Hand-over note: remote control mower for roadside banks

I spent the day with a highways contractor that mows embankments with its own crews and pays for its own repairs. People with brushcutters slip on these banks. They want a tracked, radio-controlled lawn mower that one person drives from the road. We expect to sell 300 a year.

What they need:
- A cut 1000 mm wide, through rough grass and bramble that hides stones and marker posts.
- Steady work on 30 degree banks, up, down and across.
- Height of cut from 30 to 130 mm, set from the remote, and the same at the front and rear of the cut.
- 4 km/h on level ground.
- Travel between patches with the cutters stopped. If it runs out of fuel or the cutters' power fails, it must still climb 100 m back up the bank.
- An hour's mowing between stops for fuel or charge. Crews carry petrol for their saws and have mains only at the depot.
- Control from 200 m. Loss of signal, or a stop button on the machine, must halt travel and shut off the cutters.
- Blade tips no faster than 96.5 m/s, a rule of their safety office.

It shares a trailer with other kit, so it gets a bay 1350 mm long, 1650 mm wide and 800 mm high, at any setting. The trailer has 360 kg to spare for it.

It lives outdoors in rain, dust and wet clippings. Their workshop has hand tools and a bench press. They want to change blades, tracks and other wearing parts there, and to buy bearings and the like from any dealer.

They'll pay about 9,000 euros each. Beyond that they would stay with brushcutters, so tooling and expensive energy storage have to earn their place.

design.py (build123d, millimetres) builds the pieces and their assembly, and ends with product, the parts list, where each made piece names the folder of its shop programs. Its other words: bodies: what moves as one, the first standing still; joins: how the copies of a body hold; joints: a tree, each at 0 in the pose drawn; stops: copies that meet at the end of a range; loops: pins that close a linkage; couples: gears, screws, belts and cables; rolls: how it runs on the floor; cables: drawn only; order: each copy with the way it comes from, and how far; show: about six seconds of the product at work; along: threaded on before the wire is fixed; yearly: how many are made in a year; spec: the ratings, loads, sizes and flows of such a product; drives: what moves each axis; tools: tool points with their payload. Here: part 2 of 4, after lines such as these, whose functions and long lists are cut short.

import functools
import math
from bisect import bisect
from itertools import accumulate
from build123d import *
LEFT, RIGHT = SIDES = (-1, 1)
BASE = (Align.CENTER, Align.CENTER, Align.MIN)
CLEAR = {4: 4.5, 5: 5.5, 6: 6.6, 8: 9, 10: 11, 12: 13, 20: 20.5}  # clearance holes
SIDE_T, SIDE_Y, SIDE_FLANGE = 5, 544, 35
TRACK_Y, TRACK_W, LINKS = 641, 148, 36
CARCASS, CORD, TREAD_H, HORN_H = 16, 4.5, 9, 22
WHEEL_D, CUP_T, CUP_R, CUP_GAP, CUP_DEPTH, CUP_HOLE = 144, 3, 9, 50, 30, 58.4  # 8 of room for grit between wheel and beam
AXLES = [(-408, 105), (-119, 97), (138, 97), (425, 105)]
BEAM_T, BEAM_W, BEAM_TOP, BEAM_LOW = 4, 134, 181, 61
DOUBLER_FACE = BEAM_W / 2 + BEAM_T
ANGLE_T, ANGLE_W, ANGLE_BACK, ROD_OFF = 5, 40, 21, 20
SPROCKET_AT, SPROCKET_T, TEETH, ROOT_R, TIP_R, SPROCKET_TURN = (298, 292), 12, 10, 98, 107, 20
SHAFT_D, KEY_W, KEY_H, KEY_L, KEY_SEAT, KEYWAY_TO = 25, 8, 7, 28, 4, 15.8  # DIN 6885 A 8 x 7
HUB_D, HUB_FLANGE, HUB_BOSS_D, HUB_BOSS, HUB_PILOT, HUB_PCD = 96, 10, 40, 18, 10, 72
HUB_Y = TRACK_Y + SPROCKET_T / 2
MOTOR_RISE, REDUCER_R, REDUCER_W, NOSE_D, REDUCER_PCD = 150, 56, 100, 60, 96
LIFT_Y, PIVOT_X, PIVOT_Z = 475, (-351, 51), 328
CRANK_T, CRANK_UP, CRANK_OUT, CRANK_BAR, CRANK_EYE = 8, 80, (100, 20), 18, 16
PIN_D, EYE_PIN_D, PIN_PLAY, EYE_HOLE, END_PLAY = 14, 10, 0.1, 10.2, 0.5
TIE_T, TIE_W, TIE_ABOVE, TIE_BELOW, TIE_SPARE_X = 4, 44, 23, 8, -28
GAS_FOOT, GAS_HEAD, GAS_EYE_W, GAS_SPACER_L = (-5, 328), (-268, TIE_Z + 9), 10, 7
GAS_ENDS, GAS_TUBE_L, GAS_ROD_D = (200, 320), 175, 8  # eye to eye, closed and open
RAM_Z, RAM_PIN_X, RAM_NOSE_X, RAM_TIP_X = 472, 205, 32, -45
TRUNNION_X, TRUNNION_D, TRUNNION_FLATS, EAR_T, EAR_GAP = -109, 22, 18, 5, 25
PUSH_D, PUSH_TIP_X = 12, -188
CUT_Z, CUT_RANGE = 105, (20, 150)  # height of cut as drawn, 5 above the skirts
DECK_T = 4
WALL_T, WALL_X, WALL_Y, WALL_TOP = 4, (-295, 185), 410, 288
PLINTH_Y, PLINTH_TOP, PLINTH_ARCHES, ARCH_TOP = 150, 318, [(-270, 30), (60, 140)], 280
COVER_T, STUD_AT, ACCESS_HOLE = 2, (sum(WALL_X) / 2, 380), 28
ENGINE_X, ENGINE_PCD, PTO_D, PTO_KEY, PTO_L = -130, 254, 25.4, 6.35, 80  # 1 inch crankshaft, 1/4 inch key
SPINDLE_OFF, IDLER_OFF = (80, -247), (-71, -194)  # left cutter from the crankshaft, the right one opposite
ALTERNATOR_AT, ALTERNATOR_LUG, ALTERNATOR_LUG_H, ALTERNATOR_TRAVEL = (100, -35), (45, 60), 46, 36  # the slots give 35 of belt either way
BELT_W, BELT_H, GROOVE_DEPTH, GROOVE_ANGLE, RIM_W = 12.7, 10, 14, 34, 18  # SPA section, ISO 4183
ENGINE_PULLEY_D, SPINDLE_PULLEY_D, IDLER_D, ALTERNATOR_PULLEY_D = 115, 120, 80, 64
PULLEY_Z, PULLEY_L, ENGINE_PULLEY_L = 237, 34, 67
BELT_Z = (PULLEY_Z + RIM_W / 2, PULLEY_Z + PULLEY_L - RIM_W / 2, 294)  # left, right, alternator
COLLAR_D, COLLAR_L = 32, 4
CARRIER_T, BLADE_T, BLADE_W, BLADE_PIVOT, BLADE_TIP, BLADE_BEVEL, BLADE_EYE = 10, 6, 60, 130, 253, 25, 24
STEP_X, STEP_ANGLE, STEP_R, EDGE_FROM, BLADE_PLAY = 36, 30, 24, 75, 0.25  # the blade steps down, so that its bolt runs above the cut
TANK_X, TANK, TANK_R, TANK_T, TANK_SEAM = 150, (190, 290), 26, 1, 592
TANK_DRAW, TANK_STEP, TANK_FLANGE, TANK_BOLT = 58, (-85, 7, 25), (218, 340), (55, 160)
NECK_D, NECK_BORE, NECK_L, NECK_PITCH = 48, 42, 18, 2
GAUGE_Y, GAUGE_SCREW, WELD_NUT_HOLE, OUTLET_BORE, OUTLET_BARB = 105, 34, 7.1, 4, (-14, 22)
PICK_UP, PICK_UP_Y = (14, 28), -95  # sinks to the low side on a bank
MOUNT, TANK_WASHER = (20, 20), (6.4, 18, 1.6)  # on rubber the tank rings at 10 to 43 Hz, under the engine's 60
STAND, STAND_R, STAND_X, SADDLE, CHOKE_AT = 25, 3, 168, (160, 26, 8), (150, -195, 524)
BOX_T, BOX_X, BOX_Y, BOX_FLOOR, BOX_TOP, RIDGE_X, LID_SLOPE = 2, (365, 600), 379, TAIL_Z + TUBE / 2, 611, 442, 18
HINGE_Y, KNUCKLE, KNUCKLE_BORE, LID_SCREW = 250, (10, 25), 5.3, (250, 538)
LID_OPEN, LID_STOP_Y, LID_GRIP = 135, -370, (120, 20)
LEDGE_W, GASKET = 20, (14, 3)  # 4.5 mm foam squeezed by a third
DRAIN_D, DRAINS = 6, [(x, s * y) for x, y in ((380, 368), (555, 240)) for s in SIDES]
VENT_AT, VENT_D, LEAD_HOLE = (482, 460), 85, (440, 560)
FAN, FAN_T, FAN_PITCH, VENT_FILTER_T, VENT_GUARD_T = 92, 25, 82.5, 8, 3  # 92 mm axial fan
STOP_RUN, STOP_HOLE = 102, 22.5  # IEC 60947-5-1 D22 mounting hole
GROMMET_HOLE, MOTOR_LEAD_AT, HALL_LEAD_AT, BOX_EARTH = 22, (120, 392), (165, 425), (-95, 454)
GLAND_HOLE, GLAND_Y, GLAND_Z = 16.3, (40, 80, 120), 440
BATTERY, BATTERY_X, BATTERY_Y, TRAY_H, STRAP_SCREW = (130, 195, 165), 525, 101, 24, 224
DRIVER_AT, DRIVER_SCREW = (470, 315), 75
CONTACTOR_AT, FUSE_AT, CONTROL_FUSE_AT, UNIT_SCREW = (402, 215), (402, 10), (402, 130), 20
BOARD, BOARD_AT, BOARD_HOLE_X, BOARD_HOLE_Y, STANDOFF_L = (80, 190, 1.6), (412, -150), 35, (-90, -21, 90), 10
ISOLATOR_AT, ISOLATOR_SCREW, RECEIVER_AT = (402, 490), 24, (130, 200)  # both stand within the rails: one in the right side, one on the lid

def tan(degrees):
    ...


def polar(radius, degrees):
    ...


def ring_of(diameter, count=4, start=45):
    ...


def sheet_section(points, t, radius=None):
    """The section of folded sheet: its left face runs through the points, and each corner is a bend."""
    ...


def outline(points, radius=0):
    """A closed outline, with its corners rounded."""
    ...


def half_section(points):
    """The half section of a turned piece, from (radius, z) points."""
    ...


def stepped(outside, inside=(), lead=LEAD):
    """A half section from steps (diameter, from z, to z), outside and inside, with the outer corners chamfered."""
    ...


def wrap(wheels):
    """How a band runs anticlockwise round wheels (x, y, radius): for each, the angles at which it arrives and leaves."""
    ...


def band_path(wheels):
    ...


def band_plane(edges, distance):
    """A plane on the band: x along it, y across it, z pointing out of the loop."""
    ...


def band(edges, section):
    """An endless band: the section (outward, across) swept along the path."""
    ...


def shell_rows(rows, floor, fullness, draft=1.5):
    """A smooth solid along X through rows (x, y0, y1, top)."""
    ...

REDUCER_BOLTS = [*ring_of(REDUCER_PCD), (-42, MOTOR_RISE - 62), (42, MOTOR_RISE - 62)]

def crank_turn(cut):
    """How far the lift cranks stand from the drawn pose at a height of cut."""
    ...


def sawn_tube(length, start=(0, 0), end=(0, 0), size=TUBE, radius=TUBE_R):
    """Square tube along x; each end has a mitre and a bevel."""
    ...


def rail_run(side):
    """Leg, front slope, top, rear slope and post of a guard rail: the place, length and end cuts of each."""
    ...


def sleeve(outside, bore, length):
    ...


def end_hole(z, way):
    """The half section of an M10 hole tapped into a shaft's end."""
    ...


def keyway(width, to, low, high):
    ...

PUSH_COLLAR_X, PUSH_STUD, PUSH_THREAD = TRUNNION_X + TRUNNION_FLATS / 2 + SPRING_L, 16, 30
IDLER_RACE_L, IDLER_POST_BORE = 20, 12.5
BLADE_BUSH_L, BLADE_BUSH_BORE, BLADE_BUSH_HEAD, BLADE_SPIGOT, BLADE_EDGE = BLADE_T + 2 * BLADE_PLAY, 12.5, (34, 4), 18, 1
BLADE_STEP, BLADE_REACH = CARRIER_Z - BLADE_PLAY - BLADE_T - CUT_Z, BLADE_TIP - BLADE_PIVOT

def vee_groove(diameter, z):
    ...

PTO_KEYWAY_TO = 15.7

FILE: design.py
def make_engine_pulley():
    with BuildPart() as pulley:
        revolve(stepped([(ENGINE_PULLEY_D, 0, ENGINE_PULLEY_L)], [(PTO_D, 0, ENGINE_PULLEY_L)]), Axis.Z)
        for z in BELT_Z:
            revolve(vee_groove(ENGINE_PULLEY_D, z - PULLEY_Z), Axis.Z, mode=Mode.SUBTRACT)
        add(keyway(PTO_KEY, PTO_KEYWAY_TO, 0, ENGINE_PULLEY_L), mode=Mode.SUBTRACT)
    return pulley.part


def make_blade_carrier():
    with BuildPart() as carrier:
        with BuildSketch():
            add(Face(Wire(band_path([(BLADE_PIVOT, 0, 26), (0, 0, 55), (-BLADE_PIVOT, 0, 26), (0, 0, 55)]))))
            Circle(HUB_BOSS_D / 2 + 0.15, mode=Mode.SUBTRACT)
            with Locations(*ring_of(HUB_PCD)):
                Circle(5, mode=Mode.SUBTRACT)
            with Locations(*[(s * BLADE_PIVOT, 0) for s in SIDES]):
                Circle(BLADE_SPIGOT / 2, mode=Mode.SUBTRACT)
        extrude(amount=CARRIER_T)
    return carrier.part


def make_blade(ground=True):
    """Swings about the z axis. Its tip is an arc about that axis, so it reaches no further swung than straight. Both edges are bevelled; a cutter's two blades are paired by weight."""
    top, run = BLADE_STEP + BLADE_T, (BLADE_T - BLADE_EDGE) / tan(BLADE_BEVEL)
    with BuildPart() as blade:
        side = sheet_section([(-BLADE_W, top), (STEP_X, top), (STEP_X + BLADE_STEP / tan(STEP_ANGLE), BLADE_T), (BLADE_TIP, BLADE_T)], BLADE_T, STEP_R)
        extrude(Plane.XZ * side, BLADE_W / 2, both=True)
        with BuildSketch():
            SlotCenterPoint((BLADE_REACH / 2, 0), (0, 0), BLADE_W)
            Rectangle(BLADE_REACH, BLADE_W, align=(Align.MIN, Align.CENTER))
            Circle(BLADE_REACH, mode=Mode.INTERSECT)
            Circle(BLADE_EYE / 2 + 0.2, mode=Mode.SUBTRACT)
        extrude(amount=top, mode=Mode.INTERSECT)
        for s in SIDES if ground else ():
            bevel = outline([(s * BLADE_W / 2, BLADE_EDGE), (s * BLADE_W / 2, BLADE_T), (s * (BLADE_W / 2 - run), BLADE_T)])
            extrude(Plane.YZ.offset(EDGE_FROM) * bevel, BLADE_REACH, dir=(1, 0, 0), mode=Mode.SUBTRACT)
    return blade.part


def make_blade_bush():
    """Its spigot stands in the carrier and takes the blade's pull of 10 kN; the bolt only clamps its shoulder."""
    (head, under), top = BLADE_BUSH_HEAD, BLADE_BUSH_L + CARRIER_T - END_PLAY
    with BuildPart() as bush:
        revolve(stepped([(head, -under, 0), (BLADE_EYE, 0, BLADE_BUSH_L), (BLADE_SPIGOT - 0.15, BLADE_BUSH_L, top)], [(BLADE_BUSH_BORE, -under, top)]), Axis.Z)
    return bush.part


# ---------------------------------------------------------------- fuel tank and its stand

TANK_DIE_R, TANK_PUNCH_R = 4, 10
TANK_BOLTS = [(a * TANK_BOLT[0], b * TANK_BOLT[1]) for b in SIDES for a in SIDES]
GAUGE_SCREWS = [(s * GAUGE_SCREW, GAUGE_Y) for s in SIDES]
SADDLE_Z = TANK_SEAM - TANK_T - MOUNT[1] - SADDLE[2]
STAND_FOOT = WALL_TOP - 40


def tank_form(inset, floor=-10):
    """What lies under a tank half's outer face (inset 0) or inner face (inset TANK_T). Both halves come from one die."""
    with BuildPart() as form:
        with BuildSketch(Plane.XY.offset(floor)):
            Rectangle(TANK_FLANGE[0] + 80, TANK_FLANGE[1] + 80)
        extrude(amount=TANK_T - inset - floor)
        with BuildSketch(Plane.XY.offset(TANK_T - inset)):
            RectangleRounded(TANK[0] - 2 * inset, TANK[1] - 2 * inset, TANK_R - inset)
        extrude(amount=TANK_DRAW + 10)
        y, drop, slope = TANK_STEP
        brow, top = y + inset * tan(slope / 2), TANK_DRAW - inset
        with BuildSketch(Plane.YZ) as crown:
            Polygon((-TANK[1], top - drop), (brow - drop / tan(slope), top - drop), (brow, top), (TANK[1], top), (TANK[1], top + 20), (-TANK[1], top + 20), align=None)
            fillet(crown.vertices().sort_by_distance((brow, top))[0], 20 - inset)
            fillet(crown.vertices().sort_by_distance((brow - drop / tan(slope), top - drop))[0], 20 + inset)
        extrude(amount=TANK[0], both=True, mode=Mode.SUBTRACT)
        fillet(form.faces().sort_by(Axis.Z)[-1].edges().sort_by(Axis.Y)[-1], TANK_PUNCH_R + TANK_T - inset)
        fillet(form.faces().filter_by(Plane.XY).sort_by(Axis.Z)[1].inner_wires()[0].edges(), TANK_DIE_R + inset)
    return form.part


def tank_half(holes):
    with BuildPart() as half:
        add(tank_form(0))
        add(tank_form(TANK_T, -20), mode=Mode.SUBTRACT)
        with BuildSketch():
            RectangleRounded(*TANK_FLANGE, TANK_R + 4)
            for x, y, d in holes:
                with Locations((x, y)):
                    Circle(d / 2, mode=Mode.SUBTRACT)
        extrude(amount=TANK_DRAW + 1, both=True, mode=Mode.INTERSECT)
    return half.part


TANK_TOP_HOLES = [(0, 0, NECK_BORE), (0, GAUGE_Y, 20), *[(*p, WELD_NUT_HOLE) for p in GAUGE_SCREWS], *[(*p, CLEAR[6]) for p in TANK_BOLTS]]
TANK_BOTTOM_HOLES = [(0, 0, 7.7), *[(*p, CLEAR[6]) for p in TANK_BOLTS]]


def make_tank_top():
    return tank_half(TANK_TOP_HOLES)


def make_tank_bottom():
    return tank_half(TANK_BOTTOM_HOLES)


def make_filler_neck():
    with BuildPart() as neck:
        revolve(stepped([(NECK_D - 3, 0, 8), (NECK_D, 8, NECK_L)], [(NECK_BORE - 2, 0, NECK_L)]), Axis.Z)
    return neck.part


def make_tank_outlet():
    with BuildPart() as nipple:  # under the filler neck, and ribbed at both ends for 6 mm fuel hose
        inner, outer = OUTLET_BARB
        revolve(stepped([(7.5, inner, -9), (6.5, -9, -7), (7.5, -7, 0), (14, 0, 2.5), (7.5, 2.5, 10), (6.5, 10, 12), (7.5, 12, 16), (6.5, 16, 18), (7.5, 18, outer)],
                        [(OUTLET_BORE, inner, outer)]), Axis.Z)
    return nipple.part


def make_tank_post():
    return sawn_tube(SADDLE_Z - STAND_FOOT, size=STAND, radius=STAND_R)


def make_tank_saddle():
    with BuildPart() as saddle:
        with BuildSketch():
            RectangleRounded(*SADDLE[:2], 4)
            with Locations(*[(s * TANK_BOLT[0], TANK_BOLT[1] - PLINTH_Y - STAND / 2) for s in SIDES]):
                Circle(3, mode=Mode.SUBTRACT)
        extrude(amount=SADDLE[2])
    return saddle.part


def make_choke_shelf():
    with BuildPart() as shelf:
        with BuildSketch() as face:
            with Locations((8, -PLINTH_Y - STAND - CHOKE_AT[1])):
                Rectangle(66, 38, align=(Align.CENTER, Align.MAX))
            fillet(face.vertices().group_by(Axis.Y)[0], 8)
            Circle(CLEAR[10] / 2, mode=Mode.SUBTRACT)
        extrude(amount=WALL_T)
    return shelf.part


def make_splash_plate():
    with BuildPart() as plate:
        with BuildSketch() as face:
            Rectangle(56, 150, align=(Align.CENTER, Align.MIN))
            fillet(face.vertices().group_by(Axis.Y)[-1], 5)
        extrude(amount=WALL_T)
    return plate.part


# ---------------------------------------------------------------- electrical box

def lid_height(x):
    return BOX_TOP - (x - RIDGE_X) * tan(LID_SLOPE)


DRIVER_SCREWS = [(DRIVER_AT[0] + a * DRIVER_SCREW, s * DRIVER_AT[1]) for s in SIDES for a in SIDES]
UNIT_SCREWS = [(x, y + a * UNIT_SCREW) for x, y in (CONTACTOR_AT, FUSE_AT, CONTROL_FUSE_AT) for a in SIDES]
BOARD_HOLES = [(s * BOARD_HOLE_X, y) for y in BOARD_HOLE_Y for s in SIDES]
STANDOFFS = [(BOARD_AT[0] + x, BOARD_AT[1] + y) for x, y in BOARD_HOLES]
STRAP_SCREWS = [(BATTERY_X, s * STRAP_SCREW) for s in SIDES]
ISOLATOR_SCREWS = [(ISOLATOR_AT[0], ISOLATOR_AT[1] + s * ISOLATOR_SCREW) for s in SIDES]
VENT_SCREWS = [(a * FAN_PITCH / 2, b * FAN_PITCH / 2) for b in SIDES for a in SIDES]
CLINCH_HOLE, STANDOFF_HOLE = 8.7, 4.2
LID_PLANE = Plane((RIDGE_X, 0, BOX_TOP), (1, 0, -tan(LID_SLOPE)), (tan(LID_SLOPE), 0, 1))
HINGE_AT, HINGE_RELIEF = (BOX_X[0] - KNUCKLE[0] / 2, BOX_TOP), KNUCKLE[1] + 7
MOTOR_GROMMETS, HALL_GROMMETS = [[(s * y, z) for s in SIDES] for y, z in (MOTOR_LEAD_AT, HALL_LEAD_AT)]
GLANDS = [(y, GLAND_Z) for y in GLAND_Y]
PAD, PAD_Y = (40, 40, 4), 172  # 6 mm foam squeezed by a third


def make_box_front():
    """Front wall and floor."""
    with BuildPart() as box:
        section = sheet_section([(BOX_X[1] - BOX_T, BOX_FLOOR), (BOX_X[0], BOX_FLOOR), (BOX_X[0], BOX_TOP - 0.5)], BOX_T)
        extrude(Plane.XZ * section, BOX_Y - BOX_T, both=True)
        chamfer(box.edges().filter_by(Axis.Z).group_by(Axis.X)[-1], 2 * BOX_T)
        with BuildSketch(Plane.YZ.offset(BOX_X[0])):
            for places, d in ((MOTOR_GROMMETS + HALL_GROMMETS, GROMMET_HOLE), (GLANDS, GLAND_HOLE), ([BOX_EARTH], CLEAR[8])):
                with Locations(*places):
                    Circle(d / 2)
            with Locations(*[(s * (HINGE_Y - HINGE_RELIEF / 2), BOX_TOP) for s in SIDES]):  # clears the lid's knuckles
                Rectangle(HINGE_RELIEF, 7)
        extrude(amount=BOX_T, mode=Mode.SUBTRACT)
        with BuildSketch(Plane.XY.offset(BOX_FLOOR)):
            for places, d in ((DRIVER_SCREWS + UNIT_SCREWS, CLEAR[5]), (STANDOFFS, STANDOFF_HOLE), (STRAP_SCREWS, CLINCH_HOLE), (DRAINS, DRAIN_D)):
                with Locations(*places):
                    Circle(d / 2)
        extrude(amount=BOX_T, mode=Mode.SUBTRACT)
    return box.part


def make_box_wrap():
    """Both sides and the rear wall."""
    rear_top, step = math.floor(lid_height(BOX_X[1])) - 2, BOX_X[1] - 8
    with BuildPart() as box:
        section = sheet_section([(BOX_X[0], BOX_Y), (BOX_X[1], BOX_Y), (BOX_X[1], -BOX_Y), (BOX_X[0], -BOX_Y)], BOX_T)
        extrude(Plane.XY.offset(BOX_FLOOR) * section, BOX_TOP - BOX_FLOOR, dir=(0, 0, 1))
        with BuildSketch(Plane.XZ):
            add(outline([(BOX_X[0], BOX_TOP), (RIDGE_X - 1, BOX_TOP), (step, lid_height(step)), (step, rear_top), (BOX_X[1] + 1, rear_top), (BOX_X[1] + 1, BOX_TOP + 1), (BOX_X[0], BOX_TOP + 1)]))
            with Locations(VENT_AT):
                Circle(VENT_D / 2)
                Circle(12, mode=Mode.SUBTRACT)
                Rectangle(VENT_D + 2, 4, mode=Mode.SUBTRACT)
                Rectangle(4, VENT_D + 2, mode=Mode.SUBTRACT)
                with Locations(*VENT_SCREWS):
                    Circle(CLEAR[4] / 2)
            with Locations(LEAD_HOLE):
                Circle(GROMMET_HOLE / 2)
        extrude(amount=BOX_Y + 1, both=True, mode=Mode.SUBTRACT)
        with BuildSketch(Plane.YZ.offset(BOX_X[1])):
            with Locations(*[(s * LID_SCREW[0], LID_SCREW[1]) for s in SIDES]):
                Circle(CLINCH_HOLE / 2)
        extrude(amount=-BOX_T, mode=Mode.SUBTRACT)
        with BuildSketch(Plane.XZ.offset(-BOX_Y)):
            for places, d in ((ISOLATOR_SCREWS, CLEAR[5]), ([ISOLATOR_AT], 26)):
                with Locations(*places):
                    Circle(d / 2)
        extrude(amount=BOX_T, mode=Mode.SUBTRACT)
    return box.part


def under_lid(depth, thickness, front, rear, radius):
    """The section of a strip that follows the lid, so far under it."""
    ridge = (RIDGE_X - depth * tan(LID_SLOPE / 2), BOX_TOP - depth)
    return sheet_section([(front, ridge[1]), ridge, (rear, ridge[1] - (rear - ridge[0]) * tan(LID_SLOPE))], thickness, radius)


def rim(section, half, front, width):
    """A strip along the box's front and both its sides."""
    with BuildPart() as strip:
        extrude(Plane.XZ * section, half, both=True)
        with Locations((front + width, 0)):
            Box(BOX_X[1], 2 * (half - width), BOX_TOP + 1, align=(Align.MIN, Align.CENTER, Align.MIN), mode=Mode.SUBTRACT)
    return strip.part


def make_seal_ledge():
    """Welded tight to the walls. What passes the lid's edge runs down it outside the gasket, and out over the rear wall under the lid's flange."""
    front = BOX_X[0] + BOX_T
    return rim(under_lid(GASKET[1], BOX_T, front, BOX_X[1] - 3 * BOX_T, BOX_T), BOX_Y - BOX_T, front, LEDGE_W)


def make_lid_gasket():
    inset = BOX_T + LEDGE_W - GASKET[0] - 1
    return rim(under_lid(0, GASKET[1], BOX_X[0] + inset, BOX_X[1] - 3 * BOX_T, 0.5), BOX_Y - inset, BOX_X[0] + inset, GASKET[0])


def make_box_lid():
    hem = LID_SCREW[1] - 12
    with BuildPart() as lid:
        section = sheet_section([(BOX_X[1] + LID_GRIP[1], hem - 8), (BOX_X[1], hem - 8), (BOX_X[1], lid_height(BOX_X[1])), (RIDGE_X, BOX_TOP), (BOX_X[0], BOX_TOP)], BOX_T)
        extrude(Plane.XZ * section, BOX_Y - 0.5, both=True)
        with Locations(*[(BOX_X[1], s * (LID_GRIP[0] + BOX_Y) / 2, hem) for s in SIDES]):  # leaves a lip to lift it by
            Box(3 * LID_GRIP[1], BOX_Y, 10, align=(Align.CENTER, Align.CENTER, Align.MAX), mode=Mode.SUBTRACT)
        with Locations(*[(BOX_X[0], s * (HINGE_Y + HINGE_RELIEF / 2), BOX_TOP) for s in SIDES]):  # clears the box's knuckles
            Box(3, HINGE_RELIEF, 4 * BOX_T, mode=Mode.SUBTRACT)
        with BuildSketch(LID_PLANE):
            with Locations((STOP_RUN, 0)):
                Circle(STOP_HOLE / 2)
            with Locations(RECEIVER_AT):
                Circle(GLAND_HOLE / 2)
        extrude(amount=BOX_T, mode=Mode.SUBTRACT)
        with BuildSketch(Plane.YZ.offset(BOX_X[1])):
            with Locations(*[(s * LID_SCREW[0], LID_SCREW[1]) for s in SIDES]):
                Circle(CLEAR[6] / 2)
        extrude(amount=BOX_T, mode=Mode.SUBTRACT)
    return lid.part


def make_lid_stop():
    """About the hinge; its nose lies on the box's front wall when the lid stands open, past centre."""
    nose = lambda down, off=0: tuple(Vector(*polar(BOX_X[0] - HINGE_AT[0] - off, -LID_OPEN)) + Vector(*polar(down, -90 - LID_OPEN)))[:2]
    with BuildPart() as stop:
        extrude(outline([nose(35), nose(12), (0, BOX_T), (75, BOX_T), (75, 7), (0, 14), nose(35, 7)], 2), SIDE_T / 2, both=True)
    return stop.part


def make_hinge_knuckle():
    return sleeve(KNUCKLE[0], KNUCKLE_BORE, KNUCKLE[1])


def make_battery_tray():
    x, y, relief = BATTERY[0] / 2 + 0.5 + BOX_T, BATTERY[1] / 2 + 0.5 + BOX_T, 6
    with BuildPart() as tray:
        for plane, half, across in ((Plane.XZ, x, y), (Plane.YZ, y, x)):
            extrude(plane * sheet_section([(half, TRAY_H), (half, 0), (-half, 0), (-half, TRAY_H)], BOX_T), across - relief, both=True)
    return tray.part


STRAP_H = BOX_T + BATTERY[2] + PAD[2]


def make_battery_strap():
    wall, top, toe = 2 * BATTERY_Y, STRAP_H, STRAP_SCREW + 12
    with BuildPart() as strap:
        extrude(Plane.YZ * sheet_section([(toe, 0), (wall, 0), (wall, top), (-wall, top), (-wall, 0), (-toe, 0)], BOX_T), PAD[0] / 2, both=True)
        with Locations(*[(0, s * STRAP_SCREW) for s in SIDES]):
            Cylinder(CLEAR[6] / 2, BOX_T, align=BASE, mode=Mode.SUBTRACT)
    return strap.part


def make_control_board():
    with BuildPart() as board:
        with BuildSketch():
            Rectangle(*BOARD[:2])
            with Locations(*BOARD_HOLES):
                Circle(1.6, mode=Mode.SUBTRACT)
        extrude(amount=BOARD[2])
    return board.part


# ---------------------------------------------------------------- standard parts

HEX = {4: (7, 2.8, 3.2, 5), 5: (8, 3.5, 4.7, 6.2), 6: (10, 4, 5.2, 7), 8: (13, 5.3, 6.8, 9.2), 10: (16, 6.4, 8.4, 11.4), 11.11: (15.9, 7, 0, 0), 12: (18, 7.5, 10.8, 14.4), 20: (30, 12.5, 18, 24)}  # flats, head, nut, lock nut
END_WASHER, BLADE_WASHER = (10.5, 35, 5), (13.5, 44, 4)  # the end washer is hardened, and bridges the hub's bore under 40 kN
FLANGE_NUT = {8: (13, 17.9), 10: (15, 21.8), 12: (18, 26)}  # DIN 6923: flats, flange
CARRIAGE = {8: (20, 4.5, 5), 12: (30, 6.5, 8)}  # DIN 603: head, its height, square neck
CRANK_WASHER = (11.5, 38, 5)
PTO_THREAD = (11.11, 1.27)  # 7/16-20 UNF


def hexagon(flats, height):
    edge, corner = 0.06 * flats, flats / math.sqrt(3) + 0.01
    with BuildPart() as head:
        with BuildSketch():
            RegularPolygon(flats / 2, 6, major_radius=False)
        extrude(amount=height)
        revolve(half_section([(0, 0), (flats / 2 - 0.1, 0), (corner, edge), (corner, height - edge), (flats / 2 - 0.1, height), (0, height)]), Axis.Z, mode=Mode.INTERSECT)
    return head.part


@functools.cache
def make_bolt(d, length):
    with BuildPart() as bolt:
        add(hexagon(*HEX[d][:2]))
        revolve(half_section([(0, 0), (d / 2, 0), (d / 2, 0.6 - length), (d / 2 - 0.6, -length), (0, -length)]), Axis.Z)
    return bolt.part


@functools.cache
def make_nut(d, locking=False):
    flats, _, height, overall = HEX[d]
    with BuildPart() as nut:
        add(hexagon(flats, height))
        if locking:
            with Locations((0, 0, height)):
                Cone(0.47 * flats, 0.4 * flats, overall - height, align=BASE)
        Hole(d / 2)
    return nut.part


def make_cap_screw():
    with BuildPart() as screw:  # ISO 4762 M5 x 60: a key turns it close beside the box's wall
        revolve(stepped([(5, -60, 0), (8.5, 0, 5)], lead=0.4), Axis.Z)
        with BuildSketch(Plane.XY.offset(5)):
            RegularPolygon(2, 6, major_radius=False)
        extrude(amount=-2.5, mode=Mode.SUBTRACT)
    return screw.part


@functools.cache
def make_flange_nut(d):
    flats, flange = FLANGE_NUT[d]
    with BuildPart() as nut:
        add(hexagon(flats, d))
        revolve(half_section([(0, 0), (flange / 2, 0), (flange / 2, 0.15 * d), (flats / 2 - 0.5, 0.32 * d), (0, 0.32 * d)]), Axis.Z)
        Hole(d / 2)
    return nut.part


def make_carriage_bolt(d, length):
    head, height, neck = CARRIAGE[d]
    with BuildPart() as bolt:
        Cylinder(head / 2, height, align=BASE)
        fillet(bolt.edges().sort_by(Axis.Z)[-1], height - 1)
        Box(d + 0.2, d + 0.2, neck, align=(Align.CENTER, Align.CENTER, Align.MAX))
        revolve(half_section([(0, 0), (d / 2, 0), (d / 2, 0.6 - length), (d / 2 - 0.6, -length), (0, -length)]), Axis.Z)
    return bolt.part


def make_tank_mount():
    with BuildPart() as mount:
        revolve(stepped([(6, -10, 0), (MOUNT[0], 0, MOUNT[1])]), Axis.Z)
        with Locations((0, 0, MOUNT[1])):
            Hole(3, 8)
    return mount.part


def make_weld_nut():
    with BuildPart() as nut:  # blind, so that no fuel passes the gauge's screws
        revolve(stepped([(11, -12, 0), (WELD_NUT_HOLE - 0.1, 0, 0.9)], lead=0.1), Axis.Z)
        with Locations((0, 0, 0.9)):
            Hole(2.5, 9.9)
    return nut.part


@functools.cache
def make_pan_screw(d, length):
    with BuildPart() as screw:
        Cylinder(d * 0.95, d * 0.78, align=BASE)
        fillet(screw.edges().sort_by(Axis.Z)[-1], d * 0.4)
        Cylinder(d / 2, length, align=(Align.CENTER, Align.CENTER, Align.MAX))
    return screw.part


@functools.cache
def make_ring(bore, outside, width):
    """A washer, a bearing ring or a standoff."""
    with BuildPart() as ring:
        Cylinder(outside / 2, width, align=BASE)
        Hole(bore / 2)
    return ring.part


def make_inner_ring(bearing):
    return make_ring(bearing[0], bearing[0] + 8.6, bearing[2])


def make_outer_ring(bearing):
    return make_ring(bearing[0] + 9.2, *bearing[1:])


def make_e_clip(groove, outside, thickness):
    with BuildPart() as clip:
        add(make_ring(groove, outside, thickness))
        Box(outside, 0.84 * groove, 3 * thickness, align=(Align.MIN, Align.CENTER, Align.CENTER), mode=Mode.SUBTRACT)
    return clip.part


def make_clinch_nut():
    with BuildPart() as nut:
        revolve(stepped([(CLINCH_HOLE, -0.9, 0), (11, 0, 4)], [(6, -0.9, 4)], 0.1), Axis.Z)
    return nut.part


def make_split_pin():
    """With its legs opened."""
    with BuildPart() as pin:
        with BuildSketch():
            Rectangle(2.4, PIN_D + 4)
            with Locations((0, PIN_D / 2 + 3.2)):
                Circle(3)
                Circle(1.5, mode=Mode.SUBTRACT)
            for s in SIDES:
                add(outline([(0, -PIN_D / 2 - 1), (s * 1.2, -PIN_D / 2 - 0.2), (s * 9, -PIN_D / 2 - 15), (s * 7.8, -PIN_D / 2 - 15.7), (0, -PIN_D / 2 - 1.6)]))
        extrude(amount=1, both=True)
    return pin.part


def make_key():
    with BuildPart() as key:
        with BuildSketch(Plane.YZ.offset(SHAFT_D / 2 - KEY_SEAT)):
            SlotOverall(KEY_L, KEY_W, rotation=90)
        extrude(amount=KEY_H)
    return key.part


def make_grommet(bore):
    with BuildPart() as grommet:
        revolve(stepped([(GROMMET_HOLE + 6, -3, 0), (GROMMET_HOLE, 0, BOX_T), (GROMMET_HOLE + 3, BOX_T, BOX_T + 3)], [(bore, -3, BOX_T + 3)], 0.7), Axis.Z)
    return grommet.part


def make_blanking_plug():
    with BuildPart() as plug:
        revolve(stepped([(ACCESS_HOLE + 6, -3, 0), (ACCESS_HOLE, 0, DECK_T), (ACCESS_HOLE + 3, DECK_T, DECK_T + 3)], lead=0.7), Axis.Z)
    return plug.part


def make_gland():
    with BuildPart() as gland:
        add(hexagon(19, 3.5))
        revolve(half_section([(0, -8), (8, -8), (8, 0), (7.6, 3.5), (7.6, 5.5), (10.65, 5.5), (10.65, 19), (10, 21.5), (7.6, 25), (0, 25)]), Axis.Z)
        Hole(4.75)
    return gland.part


def make_gland_nut():
    with BuildPart() as nut:
        add(hexagon(22, 5))
        Hole(8)
    return nut.part


def make_battery_pad():
    with BuildPart() as pad:
        Box(*PAD, align=BASE)
    return pad.part


# ---------------------------------------------------------------- bought units: running gear

TRACK_WHEELS = [*[(x, z, WHEEL_D / 2) for x, z in AXLES], (*SPROCKET_AT, ROOT_R)]


def make_track():
    """Steel-corded rubber track: two staggered rows of tread blocks outside, guide horns and drive pockets inside."""
    path = band_path([(x, z, r + CORD) for x, z, r in TRACK_WHEELS])
    pitch, inner, outer = sum(e.length for e in path) / LINKS, -CORD, CARCASS - CORD
    half = [(outer - 2, 0.1), (outer, 2.5), (outer, TRACK_W / 2 - 3), (outer - 3, TRACK_W / 2), (inner + 5, TRACK_W / 2), (inner, TRACK_W / 2 - 12)]
    tooth = SPROCKET_TURN + 360 / TEETH
    first = sum(e.length for e in path[:-2]) + math.radians((tooth - wrap(TRACK_WHEELS)[-1][0]) % 360) * (ROOT_R + CORD)
    star = [(-6, -27), (6, -27), (8, -9), (21, -5), (21, 6), (8, 9), (5, 27), (-7, 27), (-8, 12), (-16, 7), (-16, -3), (-8, -8)]
    with BuildPart() as block:
        loft([Plane.XY.offset(outer - 6) * outline([(x * 1.3, y * 1.12) for x, y in star]), Plane.XY.offset(outer + TREAD_H) * outline([(x * 0.95, y * 1.02) for x, y in star])], ruled=True)
    with BuildPart() as horn:
        extrude(Plane.XZ * outline([(-15, inner + 2), (15, inner + 2), (7, inner - HORN_H), (-7, inner - HORN_H)]), 7.5, both=True)
    pocket = Solid.make_box(32, SPROCKET_T + 3, 16, Plane((-16, -SPROCKET_T / 2 - 1.5, inner - 5)))
    at = lambda link, across=0: Location(band_plane(path, first + link * pitch)) * Location((0, across, 0))
    with BuildPart() as track:
        add(band(path, [*half, *[(out, -across) for out, across in half[::-1]]]))
        add([pocket.moved(at(k)) for k in range(LINKS)], mode=Mode.SUBTRACT)
        add([horn.part.moved(at(k + 0.5, s * 16)) for k in range(LINKS) for s in SIDES] + [block.part.moved(at(k + s / 4, s * 41)) for k in range(LINKS) for s in SIDES])
    return track.part


NOSE_L, MOTOR_L, COWL_L = 84, 130, 60
OUTPUT_SHOULDER = HUB_Y - HUB_PILOT - (SIDE_Y - SIDE_T)
OUTPUT_END = OUTPUT_SHOULDER + HUB_PILOT + HUB_FLANGE + HUB_BOSS - 1


def make_reducer():
    """z = 0 is the face on the side plate, the origin is on the output shaft, the motor lies toward +y."""
    with BuildPart() as case:
        with BuildSketch():
            SlotCenterPoint((0, MOTOR_RISE / 2), (0, MOTOR_RISE), 2 * REDUCER_R - 6)
            with Locations(*REDUCER_BOLTS):
                Circle(11)
        extrude(amount=-REDUCER_W)
        with BuildSketch(Plane.XY.offset(-52)):
            SlotCenterPoint((0, MOTOR_RISE / 2), (0, MOTOR_RISE), 2 * REDUCER_R)
        extrude(amount=-12)
        with BuildSketch():  # ribbed cover over the input bearing
            with Locations((0, MOTOR_RISE)):
                Circle(REDUCER_R - 7)
                Circle(26, mode=Mode.SUBTRACT)
                for angle in (0, 45, 90, 135):
                    Rectangle(2 * REDUCER_R, 5, rotation=angle, mode=Mode.SUBTRACT)
                Circle(20)
        extrude(amount=-10, mode=Mode.SUBTRACT)
        revolve(stepped([(NOSE_D, 0, NOSE_L)], lead=1), Axis.Z)
        revolve(stepped([(90.4, -60.2, -29.8), (COLLAR_D + 0.1, -29.8, NOSE_L)], lead=0.01), Axis.Z, mode=Mode.SUBTRACT)
        with Locations(*REDUCER_BOLTS):
            Hole(5, 24)
    return case.part


def make_reducer_shaft():
    with BuildPart() as shaft:
        revolve(stepped([(90, -60, -30), (COLLAR_D, -30, OUTPUT_SHOULDER), (SHAFT_D - 0.02, OUTPUT_SHOULDER, OUTPUT_END)]), Axis.Z)
        revolve(end_hole(OUTPUT_END, -1), Axis.Z, mode=Mode.SUBTRACT)
        with Locations((0, 0, OUTPUT_END - KEY_L / 2 - 4)):
            add(make_key())
    return shaft.part


def make_drive_motor():
    with BuildPart() as motor:
        revolve(stepped([(120, 0, 18), (102, 18, MOTOR_L)], lead=1), Axis.Z)
        with BuildSketch(Plane.XY.offset(24)):
            with PolarLocations(52, 24):
                Rectangle(9, 3)
        extrude(amount=MOTOR_L - 26)
    return motor.part


def make_motor_cowl():
    with BuildPart() as cowl:
        Cylinder(60, COWL_L, align=BASE)
        fillet(cowl.edges().sort_by(Axis.Z)[-1], 24)
        with BuildSketch(Plane.XY.offset(COWL_L)):
            with PolarLocations(26, 12):
                SlotOverall(22, 5)
        extrude(amount=-4, mode=Mode.SUBTRACT)
    return cowl.part


# ---------------------------------------------------------------- bought units: lift

def ram_length(cut):
    """From the actuator's rear pin to the trunnion, at a height of cut."""
    dx, up = polar(CRANK_UP, 90 + crank_turn(cut))
    return math.dist((TRUNNION_X + dx, up - CRANK_UP), (RAM_PIN_X, 0))


RAM_RANGE = [round(ram_length(cut) - ram_length(CUT_Z), 1) for cut in CUT_RANGE]
GAS_L = math.dist(GAS_HEAD, GAS_FOOT)

GAS_RANGE = [end - GAS_L for end in GAS_ENDS]  # 7 or more to spare at the down stops and at the highest cut
RAM_NOSE, RAM_TIP, RAM_NUT = RAM_PIN_X - RAM_NOSE_X, RAM_PIN_X - RAM_TIP_X, (116, 126)  # it closes to 190, from the rear eye to the rod's tapped end


def make_actuator():
    """Its origin is on the rear eye, the rod runs toward +z, and the motor lies toward +y."""
    with BuildPart() as case:
        with BuildSketch(Plane.XY.offset(22)):
            with Locations((0, 20)):
                RectangleRounded(44, 86, 14)
        extrude(amount=32)
        fillet(case.faces().sort_by(Axis.Z)[0].edges(), 4)
        with BuildSketch(Plane.XY.offset(54)):
            RectangleRounded(36, 32, 7)
            with GridLocations(36, 10, 2, 2):
                Circle(1.5, mode=Mode.SUBTRACT)
        extrude(amount=RAM_NOSE - 54)
        with BuildSketch(Plane.XY.offset(54), Plane.XY.offset(RAM_NOSE - 12)):
            RectangleRounded(40, 36, 6)
        extrude(amount=12)
        with Locations((0, 41, 54)):
            Cylinder(21.5, 98, align=BASE)
            Cylinder(9, 105, align=BASE)
            with Locations(*[(*p, 98) for p in ring_of(30, 2, 90)]):  # the motor's tie screws
                Cylinder(2.5, 2, align=BASE)
        with BuildSketch(Plane.YZ):
            with Locations((0, 6)):
                SlotOverall(36, 24, rotation=90)
            Circle(EYE_HOLE / 2, mode=Mode.SUBTRACT)
        extrude(amount=TIE_W / 2 - TIE_T - END_PLAY, both=True)
        revolve(stepped([(26.2, RAM_NUT[0] + RAM_RANGE[0], RAM_NUT[1] + RAM_RANGE[1]), (20.1, RAM_NUT[1] + RAM_RANGE[1], RAM_NOSE)], lead=0.01), Axis.Z, mode=Mode.SUBTRACT)
    return case.part


def make_actuator_rod():
    with BuildPart() as rod:
        revolve(stepped([(26, *RAM_NUT), (20, RAM_NUT[1], RAM_TIP)]), Axis.Z)
        with Locations((0, 0, RAM_TIP)):
            Hole(PUSH_D / 2, PUSH_STUD + 4)
    return rod.part


GAS_PISTON = (GAS_L - 182, GAS_L - 174)


def gas_eye():
    with BuildPart() as eye:
        with BuildSketch(Plane.YZ):
            Circle(9)
            Circle(EYE_PIN_D / 2 + 0.05, mode=Mode.SUBTRACT)
        extrude(amount=GAS_EYE_W / 2, both=True)
    return eye.part


def make_gas_spring():
    with BuildPart() as tube:
        add(gas_eye())
        revolve(stepped([(GAS_ROD_D, 7, 14), (18, 14, GAS_TUBE_L - 12), (16.5, GAS_TUBE_L - 12, GAS_TUBE_L - 9), (18, GAS_TUBE_L - 9, GAS_TUBE_L)], lead=0.6), Axis.Z)
        revolve(stepped([(15.1, GAS_PISTON[0] + GAS_RANGE[0], GAS_PISTON[1] + GAS_RANGE[1]), (GAS_ROD_D + 0.1, GAS_PISTON[1] + GAS_RANGE[1], GAS_TUBE_L)], lead=0.01), Axis.Z, mode=Mode.SUBTRACT)
    return tube.part


def make_gas_spring_rod():
    with BuildPart() as rod:
        revolve(stepped([(15, *GAS_PISTON), (GAS_ROD_D, GAS_PISTON[1], GAS_L - 7)]), Axis.Z)
        with Locations((0, 0, GAS_L)):
            add(gas_eye())
    return rod.part


# ---------------------------------------------------------------- bought units: engine, about the crankshaft on its mounting face

HOOD_Z, GRILLE_Z, FAN_R, BORE_Z, HEAD_Y = 230, 326, 104, 135, -18
HOOD = [(-328, -76, 76, 258), (-322, -92, 92, 280), (-304, -99, 99, 302), (-272, -103, 103, 316), (-210, -111, 111, 320), (-130, -132, 132, 316),
        (-60, -148, 148, 311), (0, -152, 152, 309), (60, -146, 146, 307), (110, -122, 122, 302), (142, -84, 84, 292), (156, -44, 44, 274)]
HOOD_CROWN = [(-329, -46, 46, 262), (-322, -56, 56, 285), (-304, -64, 64, 307), (-272, -72, 72, 321), (-210, -84, 84, 327), (-130, -104, 104, 326), (-70, -120, 120, 321), (-30, -118, 118, 312)]
AIR_CLEANER = [(-304, -196, -134, 250), (-297, -207, -124, 266), (-270, -213, -120, 281), (-210, -220, -126, 290), (-140, -226, -140, 297), (-85, -228, -152, 296), (-62, -224, -157, 282), (-56, -214, -164, 262)]
AIR_SEAM, AIR_LOW = 218, 192
OIL_FOOT, OIL_CAP = Vector(100, -92, 84), Vector(127, -137, 282)
KEY_AT, PUMP_AT, FILTER_AT, PANEL_Y = (-20, -174, 296), (28, -170, 272), (150, -152, 186), -160
MUFFLER_AT, MUFFLER = (-205, 172, 148), (196, 84, 88)
SUMP_BOLTS = [*[(x, s * y) for x, y in ((-136, 35), (-122, 88), (-40, 121), (22, 121), (114, 68)) for s in SIDES], (121, 0)]
COVER_BOLTS = [(HEAD_Y + a * 52, BORE_Z + b * 52) for a in SIDES for b in SIDES]


@functools.cache
def make_crankcase():
    with BuildPart() as case:
        Cylinder(112, 12, align=BASE)
        for low, high, grow in ((8, 62, 0), (62, 74, 5), (74, 170, -8)):
            with BuildSketch(Plane.XY.offset(low)):
                with Locations((-8, 0)):
                    RectangleRounded(256 + 2 * grow, 240 + 2 * grow, 78 + grow)
            extrude(amount=high - low)
            if not grow:
                fillet(case.edges().filter_by_position(Axis.Z, low, low).filter_by(lambda e: math.hypot(e.position_at(0.5).X, e.position_at(0.5).Y) > 115), 6)
        with Locations((0, 0, 170)):
            Cylinder(110, HOOD_Z - 170, align=BASE)
        with Locations(*ring_of(ENGINE_PCD)):
            Cylinder(19, 52, align=BASE)
        with Locations(*[(*p, 36) for p in SUMP_BOLTS]):
            Cylinder(9.5, 50, align=BASE)
        with BuildSketch(Plane.XY.offset(36)):
            with Locations(*SUMP_BOLTS):
                RegularPolygon(5, 6, major_radius=False, rotation=10)
        extrude(amount=-5)
        with Locations((-72, -124, 30)):  # mounting pocket
            Box(58, 40, 52)
            with Locations((0, -14, 2)):
                Box(46, 20, 42, mode=Mode.SUBTRACT)
        with Locations((-2, -116, 22)):  # oil drain
            Cylinder(15, 24, rotation=(90, 0, 0))
            Cylinder(8, 56, rotation=(90, 0, 0))
        with Locations((-190, 0, BORE_Z)):  # finned cylinder
            Cylinder(52, 150, rotation=(0, 90, 0))
        with BuildSketch(*[Plane.YZ.offset(-146 - 11 * k) for k in range(10)]):
            with Locations((0, BORE_Z + 18)):
                RectangleRounded(140, 152, 18)
        extrude(amount=-3)
        with BuildSketch(Plane.YZ.offset(-256)):  # head
            with Locations((HEAD_Y, BORE_Z + 4)):
                RectangleRounded(122, 120, 14)
        extrude(amount=-34)
        with BuildSketch(Plane.YZ.offset(-290)):  # valve cover
            with Locations((HEAD_Y, BORE_Z)):
                RectangleRounded(104, 104, 14)
        extrude(amount=-36)
        chamfer(case.faces().sort_by(Axis.X)[0].edges(), 11)
        with Locations(*[(-292, *p) for p in COVER_BOLTS]):
            Cylinder(7, 14, rotation=(0, 90, 0))
        with BuildSketch(Plane.YZ.offset(-299)):
            with Locations(*COVER_BOLTS):
                RegularPolygon(4, 6, major_radius=False)
        extrude(amount=-5)
        with BuildSketch(*[Plane.YZ.offset(x) for x in (-261, -269, -277)]):  # ribs round the head
            with Locations((HEAD_Y, BORE_Z + 4)):
                RectangleRounded(130, 128, 16)
        extrude(amount=-4)
        with Locations((-270, -112, 150)):  # intake, carburettor and its bowl
            Cylinder(20, 110, rotation=(90, 0, 0))
        with Locations((-266, -160, 125)):
            Box(54, 50, AIR_LOW - 125, align=BASE)
            Cylinder(23, 56)
        with Locations((-268, MUFFLER_AT[1] - MUFFLER[1] / 2, 150)):  # exhaust pipe
            Cylinder(16, 100, rotation=(90, 0, 0), align=BASE)
        with Locations((10, PANEL_Y, 100)):  # control bracket
            Box(110, 4, 200, align=(Align.CENTER, Align.MIN, Align.MIN))
            Box(110, 52, 8, align=(Align.CENTER, Align.MIN, Align.MIN))
        with Locations((60, PANEL_Y, FILTER_AT[2] - 28)):
            Box(FILTER_AT[0] - 50, 14, 6, align=Align.MIN)
        revolve(stepped([(COLLAR_D + 0.1, 0, 99.8), (120.4, 99.8, 160.2), (COLLAR_D + 0.1, 160.2, HOOD_Z)], lead=0.01), Axis.Z, mode=Mode.SUBTRACT)
        with Locations(*ring_of(ENGINE_PCD)):
            Cylinder(5, 28, align=BASE, mode=Mode.SUBTRACT)
    return case.part


def make_crankshaft():
    shoulder = PULLEY_Z + ENGINE_PULLEY_L - PLINTH_TOP
    with BuildPart() as shaft:
        revolve(stepped([(PTO_D - 0.02, -PTO_L, shoulder), (COLLAR_D, shoulder, 100), (120, 100, 160), (COLLAR_D, 160, HOOD_Z + 6), (2 * FAN_R - 10, HOOD_Z + 6, HOOD_Z + 50)]), Axis.Z)
        with BuildSketch(Plane.XY.offset(HOOD_Z + 50)):  # cooling fan on the flywheel
            with PolarLocations(72, 16):
                Rectangle(46, 3, rotation=25)
        extrude(amount=36)
        add(keyway(PTO_KEY, PTO_KEYWAY_TO - 0.3, -PTO_L + 4, shoulder - 8))
        with Locations((0, 0, -PTO_L)):
            Cylinder(PTO_THREAD[0] / 2, 32, align=BASE, mode=Mode.SUBTRACT)
    return shaft.part


def make_engine_hood():
    with BuildPart() as hood:
        add(shell_rows(HOOD, HOOD_Z, 5))
        add(shell_rows(HOOD_CROWN, HOOD_Z + 14, 7))
        revolve(half_section([(0, 290), (134, 290), (123, GRILLE_Z - 3), (120, GRILLE_Z), (0, GRILLE_Z)]), Axis.Z)
        Cylinder(FAN_R, GRILLE_Z + 5, align=BASE, mode=Mode.SUBTRACT)
        revolve(half_section([(121.5, 320), (127, 320), (127, GRILLE_Z + 5), (121.5, GRILLE_Z + 5)]), Axis.Z, mode=Mode.SUBTRACT)  # step round the fan's collar
        with BuildSketch(Plane.XY.offset(312)) as label:  # recess for the label
            add(outline([(-274, -42), (-186, -52), (-186, 52), (-274, 42)], 5))
        extrude(amount=20, mode=Mode.SUBTRACT)
        add(shell_rows(HOOD_CROWN, HOOD_Z + 14, 7).moved(Location((0, 0, -1.5))) & extrude(label.sketch, 20, mode=Mode.PRIVATE))
        with BuildSketch(*[Plane.XZ.offset(15 * k - 1) for k in range(-3, 4)]):  # grooves down the nose
            Polygon((-282, 316), (-282, 330), (-335, 330), (-335, 270), (-323, 270), (-317, 287), (-303, 304), align=None)
        extrude(amount=2, mode=Mode.SUBTRACT)
        with Locations(Plane(OIL_CAP, z_dir=OIL_FOOT - OIL_CAP)):
            Cylinder(12, 80, align=BASE, mode=Mode.SUBTRACT)
    return hood.part


def make_fan_guard():
    with BuildPart() as guard:
        revolve(half_section([(FAN_R + 2, 0), (FAN_R + 8, 0), (FAN_R + 7, 22), (FAN_R + 3, 26), (FAN_R - 2, 26), (FAN_R - 2, 23), (FAN_R + 2, 21)]), Axis.Z)
        with BuildSketch(Plane.XY.offset(4)):
            with PolarLocations(FAN_R + 5, 60):
                Rectangle(12, 4.5)
        extrude(amount=15, mode=Mode.SUBTRACT)
        with BuildSketch(Plane.XY.offset(23)):
            for r in range(FAN_R - 7, 30, -10):
                Circle(r)
                Circle(r - 5, mode=Mode.SUBTRACT)
            with PolarLocations(FAN_R / 2, 12):
                Rectangle(FAN_R, 4)
            Circle(25)
        extrude(amount=4)
        with PolarLocations(FAN_R + 10, 4, 45):  # screwed feet
            Box(10, 16, 3, align=BASE)
            Cylinder(3.5, 6, align=BASE)
    return guard.part


def make_air_cleaner():
    with BuildPart() as cleaner:
        cover = shell_rows(AIR_CLEANER, AIR_SEAM, 4.5)
        add(cover)
        with BuildSketch(Plane.XY.offset(270)) as ribs:  # along the top
            with Locations((-170, -180)):
                with GridLocations(0, 12, 1, 3):
                    Rectangle(140, 3, rotation=-7)
        add(cover.moved(Location((0, 0, 1.2))) & extrude(ribs.sketch, 40, mode=Mode.PRIVATE))
        plan = [(-306, -212), (-54, -232), (-54, -154), (-200, -121), (-306, -118)]
        extrude(Plane.XY.offset(AIR_SEAM - 5) * outline(plan, 20), 6)
        extrude(Plane.XY.offset(AIR_LOW) * outline([(x + 3 * (1 if x < -180 else -1), y + 3 * (1 if y < -180 else -1)) for x, y in plan], 18), AIR_SEAM - AIR_LOW - 2)
        with Locations((-280, -166, 250)):  # wing knob
            Cylinder(17, 46, align=BASE)
            with Locations((0, 0, 46)):
                Box(30, 9, 12, align=BASE)
    return cleaner.part


def make_muffler():
    with BuildPart() as muffler:
        Box(*MUFFLER)
        fillet(muffler.edges(), 16)
        with BuildSketch(Plane.XZ):
            RectangleRounded(MUFFLER[0] + 8, MUFFLER[2] + 8, 20)
        extrude(amount=1.5, both=True)
    return muffler.part


def make_muffler_guard():
    """A wire cage about the muffler's middle."""
    front, out, top = -MUFFLER[0] / 2 - 14, MUFFLER[1] / 2 + 38, MUFFLER[2] / 2 + 18
    with BuildPart() as cage:
        for x in range(int(front), 100, 42):
            with BuildLine(Plane.YZ.offset(x)) as hoop:
                FilletPolyline((-20, top), (out, top), (out, -top), (-20, -top), radius=14)
            with BuildSketch(Plane.XZ.offset(20)):
                with Locations((x, top)):
                    Circle(2)
            sweep(path=hoop.wire())
        with BuildSketch(Plane.YZ.offset(front - 3)):
            with Locations(*[(y, s * top) for y in (-12, 20, 52) for s in SIDES], *[(out, z) for z in (-32, 0, 32)]):
                Circle(1.5)
        extrude(amount=216)
        with Locations((front, 52), (front, 20)):
            Cylinder(1.2, 2 * top)
        with Locations((front + 42, 20, MUFFLER[2] / 2), (front + 168, 20, MUFFLER[2] / 2)):
            Box(6, 6, 21, align=BASE)
    return cage.part


def make_starter():
    with BuildPart() as starter:
        with Locations((70, 128, 90)):
            Cylinder(36, HOOD_Z - 90, align=BASE)
        add(make_crankcase(), mode=Mode.SUBTRACT)
    return starter.part


def make_oil_filler():
    with BuildPart() as tube:
        with Locations(Plane(OIL_CAP, z_dir=OIL_FOOT - OIL_CAP)):
            Cylinder(12, (OIL_CAP - OIL_FOOT).length + 12, align=BASE)
        add(make_crankcase(), mode=Mode.SUBTRACT)
    return tube.part


def make_oil_cap():
    with BuildPart() as cap:
        with BuildSketch():
            Circle(23)
            with PolarLocations(24, 16):
                Circle(2.5, mode=Mode.SUBTRACT)
        extrude(amount=18)
        Cylinder(19, 21, align=BASE)
    return cap.part


def make_fuel_pump():
    """The pulse pump, with the key switch beside it."""
    with BuildPart() as pump:
        with Locations((PUMP_AT[0], PANEL_Y, PUMP_AT[2])):
            Cylinder(26, 22, rotation=(90, 0, 0), align=BASE)
            Cylinder(8, 30, rotation=(90, 0, 0), align=BASE)
            with Locations(*[(x, 0, z) for x, z in ring_of(38)]):  # cover screws
                Cylinder(3.5, 25, rotation=(90, 0, 0), align=BASE)
        with Locations((KEY_AT[0], PANEL_Y, KEY_AT[2])):
            Box(26, 28, 50, align=(Align.CENTER, Align.MAX, Align.MAX))
            with Locations((20, 0, -18)):
                Box(30, 8, 12, align=(Align.CENTER, Align.MAX, Align.MAX))
    return pump.part


def make_ignition_key():
    with BuildPart() as key:
        extrude(Plane.XZ * outline([(-4, 0), (4, 0), (5, 14), (15, 22), (15, 40), (-15, 40), (-15, 22), (-5, 14)], 1.5), 3.5, both=True)
    return key.part


def make_fuel_filter():
    with BuildPart() as element:
        revolve(stepped([(8, -26, -10), (44, -10, 10), (8, 10, 26)], lead=2), Axis.Z)
    return element.part


ALTERNATOR_BELT = BELT_Z[2] - PLINTH_TOP


def make_alternator():
    with BuildPart() as case:
        revolve(stepped([(122, 0, 44), (112, 44, 62), (122, 62, 112)], lead=3), Axis.Z)
        with Locations(*[(s * ALTERNATOR_LUG[0], s * ALTERNATOR_LUG[1]) for s in SIDES]):
            Cylinder(17, ALTERNATOR_LUG_H, align=BASE)
        with BuildSketch(Plane.XY.offset(24)):
            with PolarLocations(59, 18):
                Rectangle(8, 8)
        extrude(amount=18, mode=Mode.SUBTRACT)
        with Locations((-28, -12, 112)):  # regulator and terminal cap
            Cylinder(22, 20, align=BASE)
            Cylinder(8, 30, align=BASE)
        revolve(stepped([(17.1, 0, 49.8), (80.4, 49.8, 95.2)], lead=0.01), Axis.Z, mode=Mode.SUBTRACT)
        with Locations(*[(s * ALTERNATOR_LUG[0], s * ALTERNATOR_LUG[1]) for s in SIDES]):
            Cylinder(6, ALTERNATOR_LUG_H, align=BASE, mode=Mode.SUBTRACT)
    return case.part


def make_alternator_rotor():
    with BuildPart() as rotor:
        revolve(stepped([(ALTERNATOR_PULLEY_D, ALTERNATOR_BELT - RIM_W / 2, ALTERNATOR_BELT + RIM_W / 2), (17, ALTERNATOR_BELT + RIM_W / 2, 50), (80, 50, 95)]), Axis.Z)
        revolve(vee_groove(ALTERNATOR_PULLEY_D, ALTERNATOR_BELT), Axis.Z, mode=Mode.SUBTRACT)
    return rotor.part


def make_idler_pulley():
    with BuildPart() as rim:
        revolve(stepped([(IDLER_D, -RIM_W / 2, RIM_W / 2)], [(20.1, -RIM_W / 2, -4.1), (28.1, -4.1, 4.1), (20.1, 4.1, RIM_W / 2)], 0.2), Axis.Z)
        revolve(vee_groove(IDLER_D, 0), Axis.Z, mode=Mode.SUBTRACT)
    return rim.part


def make_idler_race():
    with BuildPart() as race:
        revolve(stepped([(20, -IDLER_RACE_L / 2, -4), (28, -4, 4), (20, 4, IDLER_RACE_L / 2)], [(12.1, -IDLER_RACE_L / 2, IDLER_RACE_L / 2)], 0.2), Axis.Z)
    return race.part


CUTTER_BELT = [(0, 0, ENGINE_PULLEY_D / 2), (*IDLER_OFF, IDLER_D / 2), (*SPINDLE_OFF, SPINDLE_PULLEY_D / 2)]
CHARGING_BELT = [(0, 0, ENGINE_PULLEY_D / 2), (ALTERNATOR_AT[0] - ENGINE_X, ALTERNATOR_AT[1], ALTERNATOR_PULLEY_D / 2)]


def make_vee_belt(pulleys):
    narrow = BELT_W / 2 - BELT_H * tan(GROOVE_ANGLE / 2)
    with BuildPart() as belt:
        add(band(band_path(pulleys), [(0, -BELT_W / 2), (0, BELT_W / 2), (-BELT_H, narrow), (-BELT_H, -narrow)]))
    return belt.part


# ---------------------------------------------------------------- bought units: fittings and electrics

def make_fuel_cap():
    with BuildPart() as cap:
        with BuildSketch(Plane.XY.offset(7)) as grip:
            Circle(39)
            with PolarLocations(45, 8):
                Circle(11, mode=Mode.SUBTRACT)
            fillet(grip.vertices(), 4)
        extrude(amount=17)
        with Locations((0, 0, 24)):
            Cone(30, 24, 3, align=BASE)
        Cylinder(NECK_D / 2, NECK_L, align=BASE, mode=Mode.SUBTRACT)
    return cap.part


def make_fuel_gauge():
    with BuildPart() as gauge:
        with BuildSketch():
            RectangleRounded(86, 30, 6)
        extrude(amount=5)
        with BuildSketch(Plane.XY.offset(5)):
            RectangleRounded(48, 16, 3)
        extrude(amount=3)
        Cylinder(9.5, 85, align=(Align.CENTER, Align.CENTER, Align.MAX))
        with Locations(*[(s * GAUGE_SCREW, 0) for s in SIDES]):
            Hole(CLEAR[5] / 2)
    return gauge.part


def make_fuel_pick_up():
    with BuildPart() as weight:
        revolve(stepped([(PICK_UP[0], 0, PICK_UP[1])], [(OUTLET_BORE, 0, PICK_UP[1])], 1.5), Axis.Z)
    return weight.part


def make_choke_pull():
    with BuildPart() as pull:
        revolve(stepped([(10, -24, 0), (18, 0, 6), (9, 6, 78), (13, 78, 100)]), Axis.Z)
        with Locations((0, 0, 108)):
            add(scale(Solid.make_sphere(12), (2.2, 1.5, 1), mode=Mode.PRIVATE))
    return pull.part


def tapped_block(size, holes, d=5, depth=12, radius=4):
    """A boxed electrical unit that is screwed on from behind."""
    with BuildPart() as block:
        with BuildSketch():
            RectangleRounded(*size[:2], radius)
        extrude(amount=size[2])
        with Locations(*holes):
            Cylinder(d / 2, depth, align=BASE, mode=Mode.SUBTRACT)
    return block.part


DRIVER, CONTACTOR, FUSE, CONTROL_FUSE, ISOLATOR, POST_H = (170, 90, 48), (46, 60, 62), (34, 84, 26), (24, 56, 18), (62, 44, 36), 10
DRIVER_HOLES, UNIT_HOLES, ISOLATOR_HOLES = [(s * DRIVER_SCREW, 0) for s in SIDES], [(0, s * UNIT_SCREW) for s in SIDES], [(s * ISOLATOR_SCREW, 0) for s in SIDES]
BATTERY_POST, FUSE_STUD, ISOLATOR_STUD = (-45, 75), 30, 14
DRIVER_STUDS = [*[(-70, y) for y in (-30, -10, 10, 30)], (-40, 0)]  # plus, minus, and the plugs for Hall sensors and brake, for the board and for the three phases


def with_studs(block, studs, height):
    with BuildPart() as unit:
        add(block)
        with Locations(*[(*p, height) for p in studs]):
            Cylinder(5, POST_H, align=BASE)
    return unit.part


def make_motor_controller():
    with BuildPart() as unit:
        add(with_studs(tapped_block(DRIVER, DRIVER_HOLES), DRIVER_STUDS, DRIVER[2]))
        with Locations((28, 0, DRIVER[2])):
            with GridLocations(0, 10, 1, 8):
                Box(102, 5, 16, mode=Mode.SUBTRACT)
    return unit.part


def make_contactor():
    return with_studs(tapped_block(CONTACTOR, UNIT_HOLES, radius=10), UNIT_HOLES, CONTACTOR[2])


def make_fuse_holder():
    """The battery feeds the middle stud, and a fuse leads to each outer one."""
    return with_studs(tapped_block(FUSE, UNIT_HOLES), [(0, k * FUSE_STUD) for k in (-1, 0, 1)], FUSE[2])


def make_control_fuse():
    return with_studs(tapped_block(CONTROL_FUSE, UNIT_HOLES), UNIT_HOLES, CONTROL_FUSE[2])


def make_isolator():
    with BuildPart() as switch:
        add(with_studs(tapped_block(ISOLATOR, ISOLATOR_HOLES), [(s * ISOLATOR_STUD, 0) for s in SIDES], ISOLATOR[2]))
        Cylinder(12, 14, align=(Align.CENTER, Align.CENTER, Align.MAX))
        Box(8, 22, 28, align=(Align.CENTER, Align.CENTER, Align.MAX))
    return switch.part


def make_battery():
    with BuildPart() as battery:
        Box(*BATTERY, align=BASE)
        fillet(battery.edges(), 4)
    return with_studs(battery.part, [(BATTERY_POST[0], s * BATTERY_POST[1]) for s in SIDES], BATTERY[2])


def make_receiver():
    """A low sealed dome with the aerial inside; its lead leaves through the stud."""
    with BuildPart() as receiver:
        Cylinder(25, 7, align=BASE)
        fillet(receiver.edges().sort_by(Axis.Z)[-1], 5)
        revolve(stepped([(16, -10, 0)]), Axis.Z)
    return receiver.part


def make_fan():
    with BuildPart() as fan:
        with BuildSketch():
            RectangleRounded(FAN, FAN, 4)
            Circle(FAN / 2 - 2, mode=Mode.SUBTRACT)
            Circle(17)
            with PolarLocations(30, 7):
                Rectangle(32, 2, rotation=15)
            with Locations(*VENT_SCREWS):
                Circle(CLEAR[4] / 2, mode=Mode.SUBTRACT)
        extrude(amount=FAN_T)
    return fan.part


def grille(thickness):
    with BuildPart() as guard:
        with BuildSketch():
            RectangleRounded(FAN, FAN, 4)
            Circle(VENT_D / 2, mode=Mode.SUBTRACT)
            with GridLocations(0, 6, 1, 14):
                Rectangle(VENT_D, 1.5)
            with Locations(*VENT_SCREWS):
                Circle(CLEAR[4] / 2, mode=Mode.SUBTRACT)
        extrude(amount=thickness)
    return guard.part


def make_vent_guard():
    return grille(VENT_GUARD_T)


def make_vent_filter():
    return grille(VENT_FILTER_T)  # the foam mat between its bars is not drawn


def make_stop_collar():
    with BuildPart() as collar:
        revolve(stepped([(22, -14, 0), (34, 0, 14)], lead=1), Axis.Z)
    return collar.part


def make_stop_button():
    with BuildPart() as button:
        revolve(half_section([(0, 14), (14, 14), (19, 20), (20, 27), (16, 30), (0, 31)]), Axis.Z)
    return button.part


def make_stop_contacts():
    with BuildPart() as block:
        Cylinder(15, 14, align=BASE)
        Cylinder(11, 14, align=BASE, mode=Mode.SUBTRACT)
        with Locations((0, 0, 14)):
            Box(30, 40, 28, align=BASE)
    return block.part


def make_lead_plug():
    with BuildPart() as plug:
        Box(44, 14, 20)
        Box(16, 14, 25)
    return plug.part


# ---------------------------------------------------------------- where things stand

X, Y, Z = Vector(1, 0, 0), Vector(0, 1, 0), Vector(0, 0, 1)


def place(origin, z_dir=Z, x_dir=None):
    return Location(Plane(origin, x_dir or (Y if abs(Vector(z_dir).X) > 0.99 else X), z_dir))


def side_view(x, y, z):
    return place((x, y, z), -Y)


def outward(side, x, y, z, way=1, x_dir=None):
    """At the distance y on that side, with its axis pointing away from the middle (way -1: toward it)."""
    return place((x, side * y, z), Y * side * way, x_dir or X * -side * way)


def sprocket_place(side, y):
    dx, dz = polar(1, SPROCKET_TURN)
    return outward(side, *((SPROCKET_AT[0], y, SPROCKET_AT[1])), x_dir=Vector(dx, 0, dz))


def lifted(places, z):
    return [p * Location((0, 0, z)) for p in places]


def both_ways(places, z):
    return [p * place((0, 0, s * z), Z * s) for p in places for s in SIDES]


def patterned(places, points, z=0, z_dir=Z):
    return [p * place((*point, z), z_dir) for p in places for point in points]


def on_level(points, z, z_dir=Z):
    return patterned([Location()], points, z, z_dir)


RAILS = [[run[k][0] for run in (rail_run(LEFT), rail_run(RIGHT))] for k in range(5)]
CHEEKS = [(s * TRACK_Y, f * s) for s in SIDES for f in (1, -1)]  # outer and inner cheek of each beam
WHEELS = [outward(s, x, TRACK_Y, z) for s in SIDES for x, z in AXLES]
BOLTED = [(s, x, z, DOUBLER_FACE if (x, z) == AXLES[-1] else BEAM_W / 2) for s in SIDES for x, z in AXLES[1:]]
ANGLES = [place((AXLES[0][0], y + f * DOUBLER_FACE, AXLES[0][1]), Y * f) for y, f in CHEEKS]
RODS = [(y + f * (DOUBLER_FACE + ROD_OFF), f) for y, f in CHEEKS]
REDUCERS = [outward(s, SPROCKET_AT[0], SIDE_Y - SIDE_T, SPROCKET_AT[1]) for s in SIDES]
MOTORS = patterned(REDUCERS, [(0, MOTOR_RISE)], -REDUCER_W, -Z)
SPROCKET_HUBS = [sprocket_place(s, HUB_Y) for s in SIDES]
CRANKS = [(s, x) for s in SIDES for x in PIVOT_X]
